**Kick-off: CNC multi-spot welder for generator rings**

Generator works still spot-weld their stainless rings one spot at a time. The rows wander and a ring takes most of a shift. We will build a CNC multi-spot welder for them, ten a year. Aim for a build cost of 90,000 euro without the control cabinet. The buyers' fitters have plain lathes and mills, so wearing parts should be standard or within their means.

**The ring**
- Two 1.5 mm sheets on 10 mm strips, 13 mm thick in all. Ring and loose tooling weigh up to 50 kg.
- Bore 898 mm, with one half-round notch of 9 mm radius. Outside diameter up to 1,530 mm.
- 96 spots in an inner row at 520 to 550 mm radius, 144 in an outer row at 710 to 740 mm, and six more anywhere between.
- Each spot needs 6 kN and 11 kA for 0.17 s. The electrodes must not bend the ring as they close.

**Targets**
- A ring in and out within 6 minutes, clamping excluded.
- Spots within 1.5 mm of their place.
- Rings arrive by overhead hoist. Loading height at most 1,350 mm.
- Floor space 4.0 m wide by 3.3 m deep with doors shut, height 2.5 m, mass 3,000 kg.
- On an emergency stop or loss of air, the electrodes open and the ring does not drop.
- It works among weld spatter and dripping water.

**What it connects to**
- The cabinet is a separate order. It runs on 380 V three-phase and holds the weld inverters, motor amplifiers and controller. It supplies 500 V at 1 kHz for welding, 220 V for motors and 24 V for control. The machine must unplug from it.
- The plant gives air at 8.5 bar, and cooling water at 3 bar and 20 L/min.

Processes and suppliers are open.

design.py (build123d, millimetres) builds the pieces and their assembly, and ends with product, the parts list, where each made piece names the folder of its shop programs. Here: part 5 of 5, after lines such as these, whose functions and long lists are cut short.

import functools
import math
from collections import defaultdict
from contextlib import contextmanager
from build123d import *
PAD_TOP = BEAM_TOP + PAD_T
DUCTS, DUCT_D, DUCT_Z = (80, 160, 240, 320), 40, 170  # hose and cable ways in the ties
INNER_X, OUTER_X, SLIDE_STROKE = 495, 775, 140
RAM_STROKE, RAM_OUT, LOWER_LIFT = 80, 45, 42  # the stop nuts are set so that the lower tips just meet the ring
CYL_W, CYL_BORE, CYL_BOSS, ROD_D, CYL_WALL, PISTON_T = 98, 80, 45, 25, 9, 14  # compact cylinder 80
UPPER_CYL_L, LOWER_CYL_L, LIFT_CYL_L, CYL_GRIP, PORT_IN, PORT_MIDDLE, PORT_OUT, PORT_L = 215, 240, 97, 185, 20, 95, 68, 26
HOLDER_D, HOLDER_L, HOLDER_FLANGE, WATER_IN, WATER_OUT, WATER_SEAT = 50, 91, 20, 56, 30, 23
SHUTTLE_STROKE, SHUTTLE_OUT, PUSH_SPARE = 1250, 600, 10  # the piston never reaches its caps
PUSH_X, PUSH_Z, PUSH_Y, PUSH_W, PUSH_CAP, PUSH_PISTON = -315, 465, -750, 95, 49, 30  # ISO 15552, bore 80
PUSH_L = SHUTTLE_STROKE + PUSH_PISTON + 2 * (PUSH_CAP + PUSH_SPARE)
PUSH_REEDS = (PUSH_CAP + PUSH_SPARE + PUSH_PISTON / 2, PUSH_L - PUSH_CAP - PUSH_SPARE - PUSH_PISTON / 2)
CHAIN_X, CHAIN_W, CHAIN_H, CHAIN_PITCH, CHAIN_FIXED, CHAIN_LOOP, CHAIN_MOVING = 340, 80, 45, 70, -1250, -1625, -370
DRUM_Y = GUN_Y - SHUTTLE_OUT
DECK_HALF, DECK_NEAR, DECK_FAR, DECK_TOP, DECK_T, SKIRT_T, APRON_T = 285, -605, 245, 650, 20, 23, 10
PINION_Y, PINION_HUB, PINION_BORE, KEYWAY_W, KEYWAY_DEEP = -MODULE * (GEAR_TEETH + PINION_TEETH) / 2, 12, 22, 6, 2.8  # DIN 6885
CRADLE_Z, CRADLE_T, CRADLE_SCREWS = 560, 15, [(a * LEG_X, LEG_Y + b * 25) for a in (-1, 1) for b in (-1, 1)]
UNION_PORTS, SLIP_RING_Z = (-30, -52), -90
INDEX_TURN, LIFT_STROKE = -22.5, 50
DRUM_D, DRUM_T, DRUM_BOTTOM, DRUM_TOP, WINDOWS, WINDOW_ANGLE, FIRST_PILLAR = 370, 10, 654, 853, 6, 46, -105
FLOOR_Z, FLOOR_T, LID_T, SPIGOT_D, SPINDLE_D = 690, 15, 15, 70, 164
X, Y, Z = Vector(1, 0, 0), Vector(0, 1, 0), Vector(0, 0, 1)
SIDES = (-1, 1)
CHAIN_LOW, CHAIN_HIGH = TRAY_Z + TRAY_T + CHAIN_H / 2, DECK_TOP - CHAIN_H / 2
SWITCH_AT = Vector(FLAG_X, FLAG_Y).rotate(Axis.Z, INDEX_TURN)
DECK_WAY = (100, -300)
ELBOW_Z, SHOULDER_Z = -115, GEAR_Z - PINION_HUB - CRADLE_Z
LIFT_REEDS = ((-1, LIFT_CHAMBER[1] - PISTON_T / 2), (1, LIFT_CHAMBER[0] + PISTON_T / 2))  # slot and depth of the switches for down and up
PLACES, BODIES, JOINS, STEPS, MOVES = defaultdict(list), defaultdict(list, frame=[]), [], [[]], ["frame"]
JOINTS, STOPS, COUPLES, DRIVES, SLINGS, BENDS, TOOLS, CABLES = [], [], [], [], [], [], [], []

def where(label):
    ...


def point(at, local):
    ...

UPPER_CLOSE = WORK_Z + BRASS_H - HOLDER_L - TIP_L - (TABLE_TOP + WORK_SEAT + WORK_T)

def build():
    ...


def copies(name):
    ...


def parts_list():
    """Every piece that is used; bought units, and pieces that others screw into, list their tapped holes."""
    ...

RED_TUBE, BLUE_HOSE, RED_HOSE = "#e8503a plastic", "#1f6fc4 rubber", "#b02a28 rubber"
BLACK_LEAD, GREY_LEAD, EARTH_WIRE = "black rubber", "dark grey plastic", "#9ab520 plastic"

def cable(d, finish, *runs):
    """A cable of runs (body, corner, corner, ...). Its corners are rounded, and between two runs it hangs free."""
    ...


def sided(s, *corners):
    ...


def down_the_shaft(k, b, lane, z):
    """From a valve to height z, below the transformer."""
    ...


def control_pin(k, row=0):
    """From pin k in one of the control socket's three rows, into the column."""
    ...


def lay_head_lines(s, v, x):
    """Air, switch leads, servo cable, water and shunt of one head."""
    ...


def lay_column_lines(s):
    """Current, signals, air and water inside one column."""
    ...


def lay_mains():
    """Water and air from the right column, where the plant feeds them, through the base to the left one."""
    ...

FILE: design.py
def lay_shuttle_lines():
    """Air to the shuttle's cylinder, and the leads of the carriage through the chain."""
    duct, low = DUCTS[1], PAD_TOP + 30
    in_the_base = lambda x, y, z, to: ((x, duct + y, 400), (x, duct + y, DUCT_Z + z), (to, duct + y, DUCT_Z + z), (to, duct + y, low))
    port_x, port_z = PUSH_X - PUSH_W / 2 - 22, PUSH_Z + 28
    for lane, (b, y) in enumerate(((-1, PUSH_Y + 25), (1, PUSH_Y + PUSH_L - 25))):
        way = *down_the_shaft(4, b, 4 + lane, 620), *in_the_base(1320, 5 * b, -8, -368)
        cable(8, RED_TUBE, ("frame", *way, (-368, y - 150 * b, low), (port_x - 62, y, low + 60), (port_x - 62, y, port_z + 30),
                            (port_x, y, port_z + 30), (port_x, y, port_z)))
        y, x = PUSH_Y + PUSH_REEDS[lane] - 14 * b, PUSH_X - PUSH_W / 2 + 2
        way = *sided(-1, *control_pin(10 + lane)), *in_the_base(-1210, 5 * b, 0, -358)
        cable(3, GREY_LEAD, ("frame", *way, (-358, y - 110 * b, low), (x - 20, y - 70 * b, low + 50), (x - 20, y - 40 * b, PUSH_Z),
                             (x, y - 15 * b, PUSH_Z), (x, y, PUSH_Z)))

    def through_the_chain(d, finish, lane, feed, *beyond):
        x, bend, r = CHAIN_X + lane, Vector(CHAIN_X + lane, CHAIN_LOOP, (CHAIN_HIGH + CHAIN_LOW) / 2), (CHAIN_HIGH - CHAIN_LOW) / 2
        fixed = "frame", *feed, (x + 10, -150, low), (x, CHAIN_FIXED + 250, low), (x, CHAIN_FIXED + 110, CHAIN_LOW), (x, CHAIN_LOOP, CHAIN_LOW)
        cable(d, finish, fixed, ("shuttle", bend - Y * r - Z, bend - Y * r + Z),
              ("shuttle", bend + Z * r, (x, DRUM_Y + CHAIN_MOVING + 60, CHAIN_HIGH), (x, DRUM_Y + CHAIN_MOVING + 60, DECK_TOP + 50), *beyond))

    slot = lambda dx, dy, z: ((DECK_WAY[0] + dx, DRUM_Y + DECK_WAY[1] + dy, DECK_TOP + 50), (DECK_WAY[0] + dx, DRUM_Y + DECK_WAY[1] + dy, z))
    plug = Vector(58, DRUM_Y + PINION_Y - 75 - 132, CRADLE_Z + ELBOW_Z)
    through_the_chain(10, BLACK_LEAD, -14, (*control_pin(10), *in_the_base(1290, -8, 0, 340)), *slot(4, -14, 560), plug + X * 60, plug)
    lead = Vector(SWITCH_AT.X, DRUM_Y + SWITCH_AT.Y - 16, DECK_TOP + 14)
    through_the_chain(4, GREY_LEAD, -5, (*control_pin(11), *in_the_base(1298, 0, 0, 350)), (200, DRUM_Y - 350, lead.Z), (lead.X, DRUM_Y - 350, lead.Z), lead)
    turned_by = lambda *corners: [Vector(corner).rotate(Axis.Z, INDEX_TURN) + Y * DRUM_Y for corner in corners]
    for lane, (b, z, port) in enumerate(((-1, CRADLE_Z + UNION_PORTS[0], PORT_IN), (1, CRADLE_Z + UNION_PORTS[1], LIFT_CYL_L - PORT_IN))):
        feed = *down_the_shaft(5, b, 6 + lane, 620), *in_the_base(1340, 5 * b, 8, 364 + 5 * b)
        through_the_chain(8, RED_TUBE, 9 + 5 * b, feed, *slot(0, 8 + 6 * b, z), (DECK_WAY[0], DRUM_Y - 80, z), (0, DRUM_Y - 80, z), (0, DRUM_Y - 44, z))
        y, z = -b * 14, FLOOR_Z + FLOOR_T + 18
        cable(6, RED_TUBE, ("index", *turned_by((0, y / 2, CRADLE_Z + 89), (0, y / 2, z), (PORT_OUT, y, z), (PORT_OUT, y, DRUM_TOP - port - PORT_L))))
    z = CRADLE_Z + SLIP_RING_Z
    through_the_chain(5, GREY_LEAD, 24, (*control_pin(11, 1), *in_the_base(1306, 8, 0, 356)), *slot(-12, 0, z), (DECK_WAY[0] - 12, DRUM_Y - 80, z),
                      (0, DRUM_Y - 80, z), (0, DRUM_Y - 44, z))
    for b, depth in LIFT_REEDS:
        y, z = -b * (CYL_W / 2 - 2), FLOOR_Z + FLOOR_T + 30
        cable(3, GREY_LEAD, ("index", *turned_by((-9, -2 * b, CRADLE_Z + 75), (-9, -2 * b, z), (0, y, z), (0, y, DRUM_TOP - depth - 14))))


def lay_cables():
    for s in SIDES:
        lay_column_lines(s)
        for v in SIDES:
            for x in (INNER_X, OUTER_X):
                lay_head_lines(s, v, x)
    lay_mains()
    lay_shuttle_lines()


if __name__ == "__main__":
    build()
    lay_cables()
    assembly = Compound(children=[
        *copies("Base beam"),  # Base beam
        *copies("Base tie"),  # Base tie
        *copies("Foot"),  # Foot
        *copies("Column pad"),  # Column pad
        *copies("Dock plate"),  # Dock plate
        *copies("Bed beam"),  # Bed beam
        *copies("Bed tie"),  # Bed tie
        *copies("Bed flange"),  # Bed flange
        *copies("Bed pad"),  # Bed pad
        *copies("Bed end pad"),  # Bed end pad
        *copies("Left column face"),  # Left column face
        *copies("Right column face"),  # Right column face
        *copies("Column back"),  # Column back
        *copies("Column wall"),  # Column wall
        *copies("Column top"),  # Column top
        *copies("Column sole"),  # Column sole
        *copies("Transformer shelf"),  # Transformer shelf
        *copies("Door jamb"),  # Door jamb
        *copies("Door boss"),  # Door boss
        *copies("Door"),  # Door
        *copies("Hinge pin"),  # Hinge pin
        *copies("Hinge socket"),  # Hinge socket
        *copies("Arm shell"),  # Arm shell
        *copies("Arm end"),  # Arm end
        *copies("Rail bar"),  # Rail bar
        *copies("Upper bus stay"),  # Upper bus stay
        *copies("Lower bus stay"),  # Lower bus stay
        *copies("Arm prop"),  # Arm prop
        *copies("Crossbeam"),  # Crossbeam
        *copies("Crossbeam flange"),  # Crossbeam flange
        *copies("Left panel"),  # Left panel
        *copies("Right panel"),  # Right panel
        *copies("Gauge"),  # Gauge
        *copies("Gauge dial"),  # Gauge dial
        *copies("Gauge nut"),  # Gauge nut
        *copies("Regulator"),  # Regulator
        *copies("Air elbow"),  # Air elbow
        *copies("Regulator nut"),  # Regulator nut
        *copies("Laser shelf"),  # Laser shelf
        *copies("Laser base"),  # Laser base
        *copies("Line laser"),  # Line laser
        *copies("Cable gland"),  # Cable gland
        *copies("Air tank"),  # Air tank
        *copies("Drain cock"),  # Drain cock
        *copies("Safety valve"),  # Safety valve
        *copies("Check valve"),  # Check valve
        *copies("Pressure switch"),  # Pressure switch
        *copies("Dump valve"),  # Dump valve
        *copies("Air set"),  # Air set
        *copies("Air valve"),  # Air valve
        *copies("Transformer"),  # Transformer
        *copies("Transformer terminal"),  # Transformer terminal
        *copies("Bus bar"),  # Bus bar
        *copies("Bus angle"),  # Bus angle
        *copies("Bus insulator"),  # Bus insulator
        *copies("Throat board"),  # Throat board
        *copies("Valve bank"),  # Valve bank
        *copies("Valve board"),  # Valve board
        *copies("Standoff"),  # Standoff
        *copies("Manifold"),  # Manifold
        *copies("Water fitting"),  # Water fitting
        *copies("Water cock"),  # Water cock
        *copies("Flow switch"),  # Flow switch
        *copies("Hose barb"),  # Hose barb
        *copies("Manifold plug"),  # Manifold plug
        *copies("Earth lug"),  # Earth lug
        *copies("Power socket"),  # Power socket
        *copies("Control socket"),  # Control socket
        *copies("Slide rail"),  # Slide rail
        *copies("Slide block"),  # Slide block
        *copies("Ram rail"),  # Ram rail
        *copies("Ram block"),  # Ram block
        *copies("Inner ball screw"),  # Inner ball screw
        *copies("Outer ball screw"),  # Outer ball screw
        *copies("Ball nut"),  # Ball nut
        *copies("Drive key"),  # Drive key
        *copies("Bearing nut"),  # Bearing nut
        *copies("Thrust pair inner"),  # Thrust pair inner
        *copies("Thrust pair outer"),  # Thrust pair outer
        *copies("Lock ring"),  # Lock ring
        *copies("Bearing inner ring"),  # Bearing inner ring
        *copies("Bearing outer ring"),  # Bearing outer ring
        *copies("Bearing sleeve"),  # Bearing sleeve
        *copies("Screw shim"),  # Screw shim
        *copies("Datum switch"),  # Datum switch
        *copies("Head bumper"),  # Head bumper
        *copies("Bearing stand"),  # Bearing stand
        *copies("Motor plate"),  # Motor plate
        *copies("Worm case"),  # Worm case
        *copies("Worm output"),  # Worm output
        *copies("Slide servo"),  # Slide servo
        *copies("Nut bracket"),  # Nut bracket
        *copies("Nut yoke"),  # Nut yoke
        *copies("Pull dowel"),  # Pull dowel
        *copies("Head back"),  # Head back
        *copies("Head side"),  # Head side
        *copies("Cylinder plate"),  # Cylinder plate
        *copies("Throat plate"),  # Throat plate
        *copies("Head cover"),  # Head cover
        *copies("Ram"),  # Ram
        *copies("Floating joint"),  # Floating joint
        *copies("Ram foot"),  # Ram foot
        *copies("Upper cylinder"),  # Upper cylinder
        *copies("Upper piston rod"),  # Upper piston rod
        *copies("Lower cylinder"),  # Lower cylinder
        *copies("Lower piston rod"),  # Lower piston rod
        *copies("Stop nut"),  # Stop nut
        *copies("Reed switch"),  # Reed switch
        *copies("Ram insulator"),  # Ram insulator
        *copies("Insulating bush"),  # Insulating bush
        *copies("Brass block"),  # Brass block
        *copies("Blanking plug"),  # Blanking plug
        *copies("Electrode holder"),  # Electrode holder
        *copies("Electrode tip"),  # Electrode tip
        *copies("Water tube"),  # Water tube
        *copies("Shunt lug"),  # Shunt lug
        *copies("Gun lug"),  # Gun lug
        *copies("Frame rail"),  # Frame rail
        *copies("Frame post"),  # Frame post
        *copies("Frame tie"),  # Frame tie
        *copies("Frame shoe"),  # Frame shoe
        *copies("Rail strip"),  # Rail strip
        *copies("Shuttle rail"),  # Shuttle rail
        *copies("Shuttle block"),  # Shuttle block
        *copies("Stop plate"),  # Stop plate
        *copies("Stop rib"),  # Stop rib
        *copies("Stop boss"),  # Stop boss
        *copies("Buffer"),  # Buffer
        *copies("Stop block"),  # Stop block
        *copies("Cylinder mount"),  # Cylinder mount
        *copies("Mount shelf"),  # Mount shelf
        *copies("Cylinder rest"),  # Cylinder rest
        *copies("Shuttle cylinder"),  # Shuttle cylinder
        *copies("Shuttle piston rod"),  # Shuttle piston rod
        *copies("Rod sleeve"),  # Rod sleeve
        *copies("Rod nut"),  # Rod nut
        *copies("Tray arm"),  # Tray arm
        *copies("Chain tray"),  # Chain tray
        *copies("Cable chain"),  # Cable chain
        *copies("Deck"),  # Deck
        *copies("Skirt"),  # Skirt
        *copies("Block shim"),  # Block shim
        *copies("Apron"),  # Apron
        *copies("Chain arm"),  # Chain arm
        *copies("Hanger top"),  # Hanger top
        *copies("Hanger"),  # Hanger
        *copies("Hanger gusset"),  # Hanger gusset
        *copies("Cradle leg"),  # Cradle leg
        *copies("Cradle"),  # Cradle
        *copies("Gear guard"),  # Gear guard
        *copies("Index reducer"),  # Index reducer
        *copies("Index servo"),  # Index servo
        *copies("Index output"),  # Index output
        *copies("Pinion"),  # Pinion
        *copies("Index gear"),  # Index gear
        *copies("Table ring outer"),  # Table ring outer
        *copies("Table ring inner"),  # Table ring inner
        *copies("Spindle"),  # Spindle
        *copies("Union body"),  # Union body
        *copies("Union rotor"),  # Union rotor
        *copies("Home switch"),  # Home switch
        *copies("Drum"),  # Drum
        *copies("Drum floor"),  # Drum floor
        *copies("Post sleeve"),  # Post sleeve
        *copies("Sleeve circlip"),  # Sleeve circlip
        *copies("Lift post"),  # Lift post
        *copies("Drum lid"),  # Drum lid
        *copies("Lift cylinder"),  # Lift cylinder
        *copies("Lift piston rod"),  # Lift piston rod
        *copies("Lift plate"),  # Lift plate
        *copies("Upright"),  # Upright
        *copies("Fixture cheek"),  # Fixture cheek
        *copies("Middle rest"),  # Middle rest
        *copies("Outer rest"),  # Outer rest
        *copies("Tie plate"),  # Tie plate
        *copies("Flag"),  # Flag
        *copies("Table insulator"),  # Table insulator
        *copies("Table"),  # Table
        *copies("Locator"),  # Locator
        *copies("Clamp strap"),  # Clamp strap
        *copies("Clamp spring"),  # Clamp spring
        *copies("Clamp stud"),  # Clamp stud
        *copies("Wing nut"),  # Wing nut
        *copies("Key block"),  # Key block
        *copies("Washer M6"),  # Washer M6
        *copies("Washer M8"),  # Washer M8
        *copies("Washer M16"),  # Washer M16
        *copies("Washer M20"),  # Washer M20
        *copies("Heavy washer M6"),  # Heavy washer M6
        *copies("Lock washer M8"),  # Lock washer M8
        *copies("Lock washer M10"),  # Lock washer M10
        *copies("Stud nut"),  # Stud nut
        *copies("Stop screw nut"),  # Stop screw nut
        *copies("Jam nut"),  # Jam nut
        *copies("Grommet 40x8"),  # Grommet 40x8
        *copies("Grommet 40x10"),  # Grommet 40x10
        *copies("Grommet 60x10"),  # Grommet 60x10
        *copies("Grommet 60x20"),  # Grommet 60x20
        *copies("Grommet 110x10"),  # Grommet 110x10
        *copies("Dowel 8x24"),  # Dowel 8x24
        *copies("Dowel 8x40"),  # Dowel 8x40
        *copies("Dowel 10x40"),  # Dowel 10x40
        *copies("Dowel 12x40"),  # Dowel 12x40
        *copies("Cap screw M3x8"),  # Cap screw M3x8
        *copies("Cap screw M4x12"),  # Cap screw M4x12
        *copies("Cap screw M5x12"),  # Cap screw M5x12
        *copies("Cap screw M5x16"),  # Cap screw M5x16
        *copies("Cap screw M6x12"),  # Cap screw M6x12
        *copies("Cap screw M6x16"),  # Cap screw M6x16
        *copies("Cap screw M6x20"),  # Cap screw M6x20
        *copies("Cap screw M6x25"),  # Cap screw M6x25
        *copies("Cap screw M6x30"),  # Cap screw M6x30
        *copies("Cap screw M6x35"),  # Cap screw M6x35
        *copies("Cap screw M6x70"),  # Cap screw M6x70
        *copies("Cap screw M8x12"),  # Cap screw M8x12
        *copies("Cap screw M8x16"),  # Cap screw M8x16
        *copies("Cap screw M8x20"),  # Cap screw M8x20
        *copies("Cap screw M8x25"),  # Cap screw M8x25
        *copies("Cap screw M8x35"),  # Cap screw M8x35
        *copies("Cap screw M8x40"),  # Cap screw M8x40
        *copies("Cap screw M8x45"),  # Cap screw M8x45
        *copies("Cap screw M8x60"),  # Cap screw M8x60
        *copies("Cap screw M8x75"),  # Cap screw M8x75
        *copies("Cap screw M8x110"),  # Cap screw M8x110
        *copies("Cap screw M8x200"),  # Cap screw M8x200
        *copies("Cap screw M10x16"),  # Cap screw M10x16
        *copies("Cap screw M10x30"),  # Cap screw M10x30
        *copies("Cap screw M10x35"),  # Cap screw M10x35
        *copies("Cap screw M10x45"),  # Cap screw M10x45
        *copies("Countersunk screw M4x16"),  # Countersunk screw M4x16
        *copies("Countersunk screw M5x25"),  # Countersunk screw M5x25
        *copies("Countersunk screw M8x20"),  # Countersunk screw M8x20
        *copies("Countersunk screw M8x25"),  # Countersunk screw M8x25
        *copies("Hex bolt M8x16"),  # Hex bolt M8x16
        *copies("Hex bolt M10x35"),  # Hex bolt M10x35
        *copies("Hex bolt M12x30"),  # Hex bolt M12x30
        *copies("Hex bolt M12x40"),  # Hex bolt M12x40
        *copies("Hex bolt M12x50"),  # Hex bolt M12x50
        *copies("Hex bolt M16x40"),  # Hex bolt M16x40
        *copies("Hex bolt M16x45"),  # Hex bolt M16x45
        *copies("Set screw M6x8"),  # Set screw M6x8
        *copies("Set screw M6x16"),  # Set screw M6x16
    ])

    guns = [f"{side} {{}} {ring}" for side in ("left", "right") for ring in ("inner", "outer")]
    rams = lambda level, inner, outer: {gun.format(level) + " ram": inner if "inner" in gun else outer for gun in guns}
    slides = lambda inner, outer: {gun.format(level) + " slide": inner if "inner" in gun else outer for gun in guns for level in ("upper", "lower")}
    opened = {**rams("upper", -RAM_OUT, -RAM_OUT), **rams("lower", 0, 0)}

    def spot(ring):
        """The two guns of a column share its transformer: one closes, its lower ram first, while both tips of the other stay off the work."""
        pair = lambda level, stroke: {f"{side} {level} {ring} ram": stroke for side in ("left", "right")}
        return [{"move": pair("lower", LOWER_LIFT), "seconds": 0.2}, {"move": pair("upper", UPPER_CLOSE - RAM_OUT), "seconds": 0.3},
                {"move": opened, "seconds": 0.3}]

    product = {
        "name": "Four-gun CNC spot welder for generator rings",
        "yearly": 10,
        "pieces": parts_list(),
        "bodies": {body: labels if body != "frame" else labels[:1] for body, labels in BODIES.items()},
        "joins": JOINS,
        "joints": JOINTS,
        "stops": STOPS,
        "couples": COUPLES,
        "slings": SLINGS,
        "bends": BENDS,
        "drives": DRIVES,
        "tools": TOOLS,
        "tolerances": {"together": [["Spindle", "Index gear"], ["Nut yoke", "Cylinder plate"]]},
        "carries": [{"on": ["Table-1"], "newtons": 500}],
        # Rails, all from the cabinet (380 V, three phases; main switch, fuses and breakers) by the two sockets of each column:
        #   weld, 500 V 1 kHz from an 800 A IGBT inverter: power socket, two 95 mm2 leads, transformer of 50:1, bus bars and shunts to the guns.
        #     A spot takes 11 kA (220 A in the primary) for 0.17 s. The rating, 16 kA at 50% duty, is 320 A, or 226 A thermal, in the 350 A socket.
        #     40 kA (800 A) flows only in a short circuit, which the weld timer cuts off. At 50 spots a minute a shunt carries 2.1 kA rms, a bar 2.9 kA
        #   earth: power socket, 70 mm2 wire, a lug on the column's wall; from a second lug to the transformer; each servo by a core of its cable
        #   servo, 220 V: eight drives of 2.8 A (8.4 A peak) for the slides and one of 5.7 A (17 A peak) for the index; each motor has one
        #     hybrid cable from the control socket for its phases and encoder, and the index motor's, through the chain, also for its 24 V brake
        #   control, 24 V 10 A: control socket, 12-core cable, valve board (fuses, eight high-side drivers of 125 mA, laser outlet), 16-core cable,
        #     valve bank. The coils' plus and the dump valves come through the safety relay; the coils' minus is the earthed 0 V
        # Inputs of the cabinet's PLC, by the control socket: 20 reed switches (each ram open and on the work; shuttle in and out; lift down and up,
        # through the union's slip ring), the home switch, eight datum switches, five pressure switches, ten flow switches, each dump valve's
        # monitor, and each transformer's thermostat and current coil.
        # A lower ram rises only with the shuttle in, the lift down and 7.5 bar; its upper ram follows once it is up. Current flows only with both on
        # the work, the column's other gun open, 6 bar above and water in every branch. Shuttle, index and slides move only with all rams open.
        # The two heads of an arm share its rails: the controller keeps the sum of their travels within 140 mm; their bumper touches at 144.
        # A two-hand switch at the cabinet starts the cycle, and only then does the safety relay feed the coils. The stop button there blocks the
        # inverters, takes the servos' torque off and drops the coils: the guns open by their spring-return valves, shuttle and lift stop on their
        # closed-centre valves, and the index brake holds. A second later the dump valves shut the tanks off and vent the banks.
        # Air, 8.5 bar: air set, tanks with check valve, safety valve and drain, dump valves, a regulator each for a column's upper and lower guns, and on the
        # right a third for shuttle and lift. Water, 3 bar: each branch has a cock at its supply, a flow switch and check valve at its return.
        # Tees, cable ties, the plugs in the left bank's spare ports and the plant's own hoses are not drawn
        "cables": CABLES,
        "order": STEPS[0],
        "show": [
            {"move": {"shuttle": SHUTTLE_OUT - SHUTTLE_STROKE, **opened}, "seconds": 0.8},
            {"move": {"lift": LIFT_STROKE, "index": -INDEX_TURN}, "seconds": 0.4},
            {"move": {"shuttle": SHUTTLE_OUT, **slides(25, 80)}, "seconds": 1.3},
            {"move": {"lift": 0}, "seconds": 0.3},
            *spot("inner"),
            *spot("outer"),
            {"move": {"index": 60}, "seconds": 0.6},
            *spot("inner"),
            {"move": {"lift": LIFT_STROKE}, "seconds": 0.3},
            {"move": {"shuttle": 0, "index": 180, **slides(0, 0)}, "seconds": 1},
        ],
        "spec": {
            "grams": 2300000,
            "volts": 380,  # the cabinet's supply; the sockets take 500 V, 220 V and 24 V from it
            "work": [{"drive": gun.format("upper") + " ram", "by": "fluid", "out": gun.format("upper") + " ram", "travel": RAM_STROKE, "newtons": 6000,
                      "rated": 6000} for gun in guns],
            "loads": [{"on": "Electrode tip-1", "newtons": 6000, "way": -Z}, {"on": "Electrode tip-3", "newtons": 6000, "way": Z},
                      {"joint": "index", "newton_metres": 230}],
            "flows": [{"of": "water", "bar": 3, "bore": 3.5, "in": point(where("Electrode holder-1"), (WATER_SEAT + 15, 0, WATER_IN)),
                       "out": point(where("Electrode holder-1"), (WATER_SEAT + 15, 0, WATER_OUT))}],
        },
    }
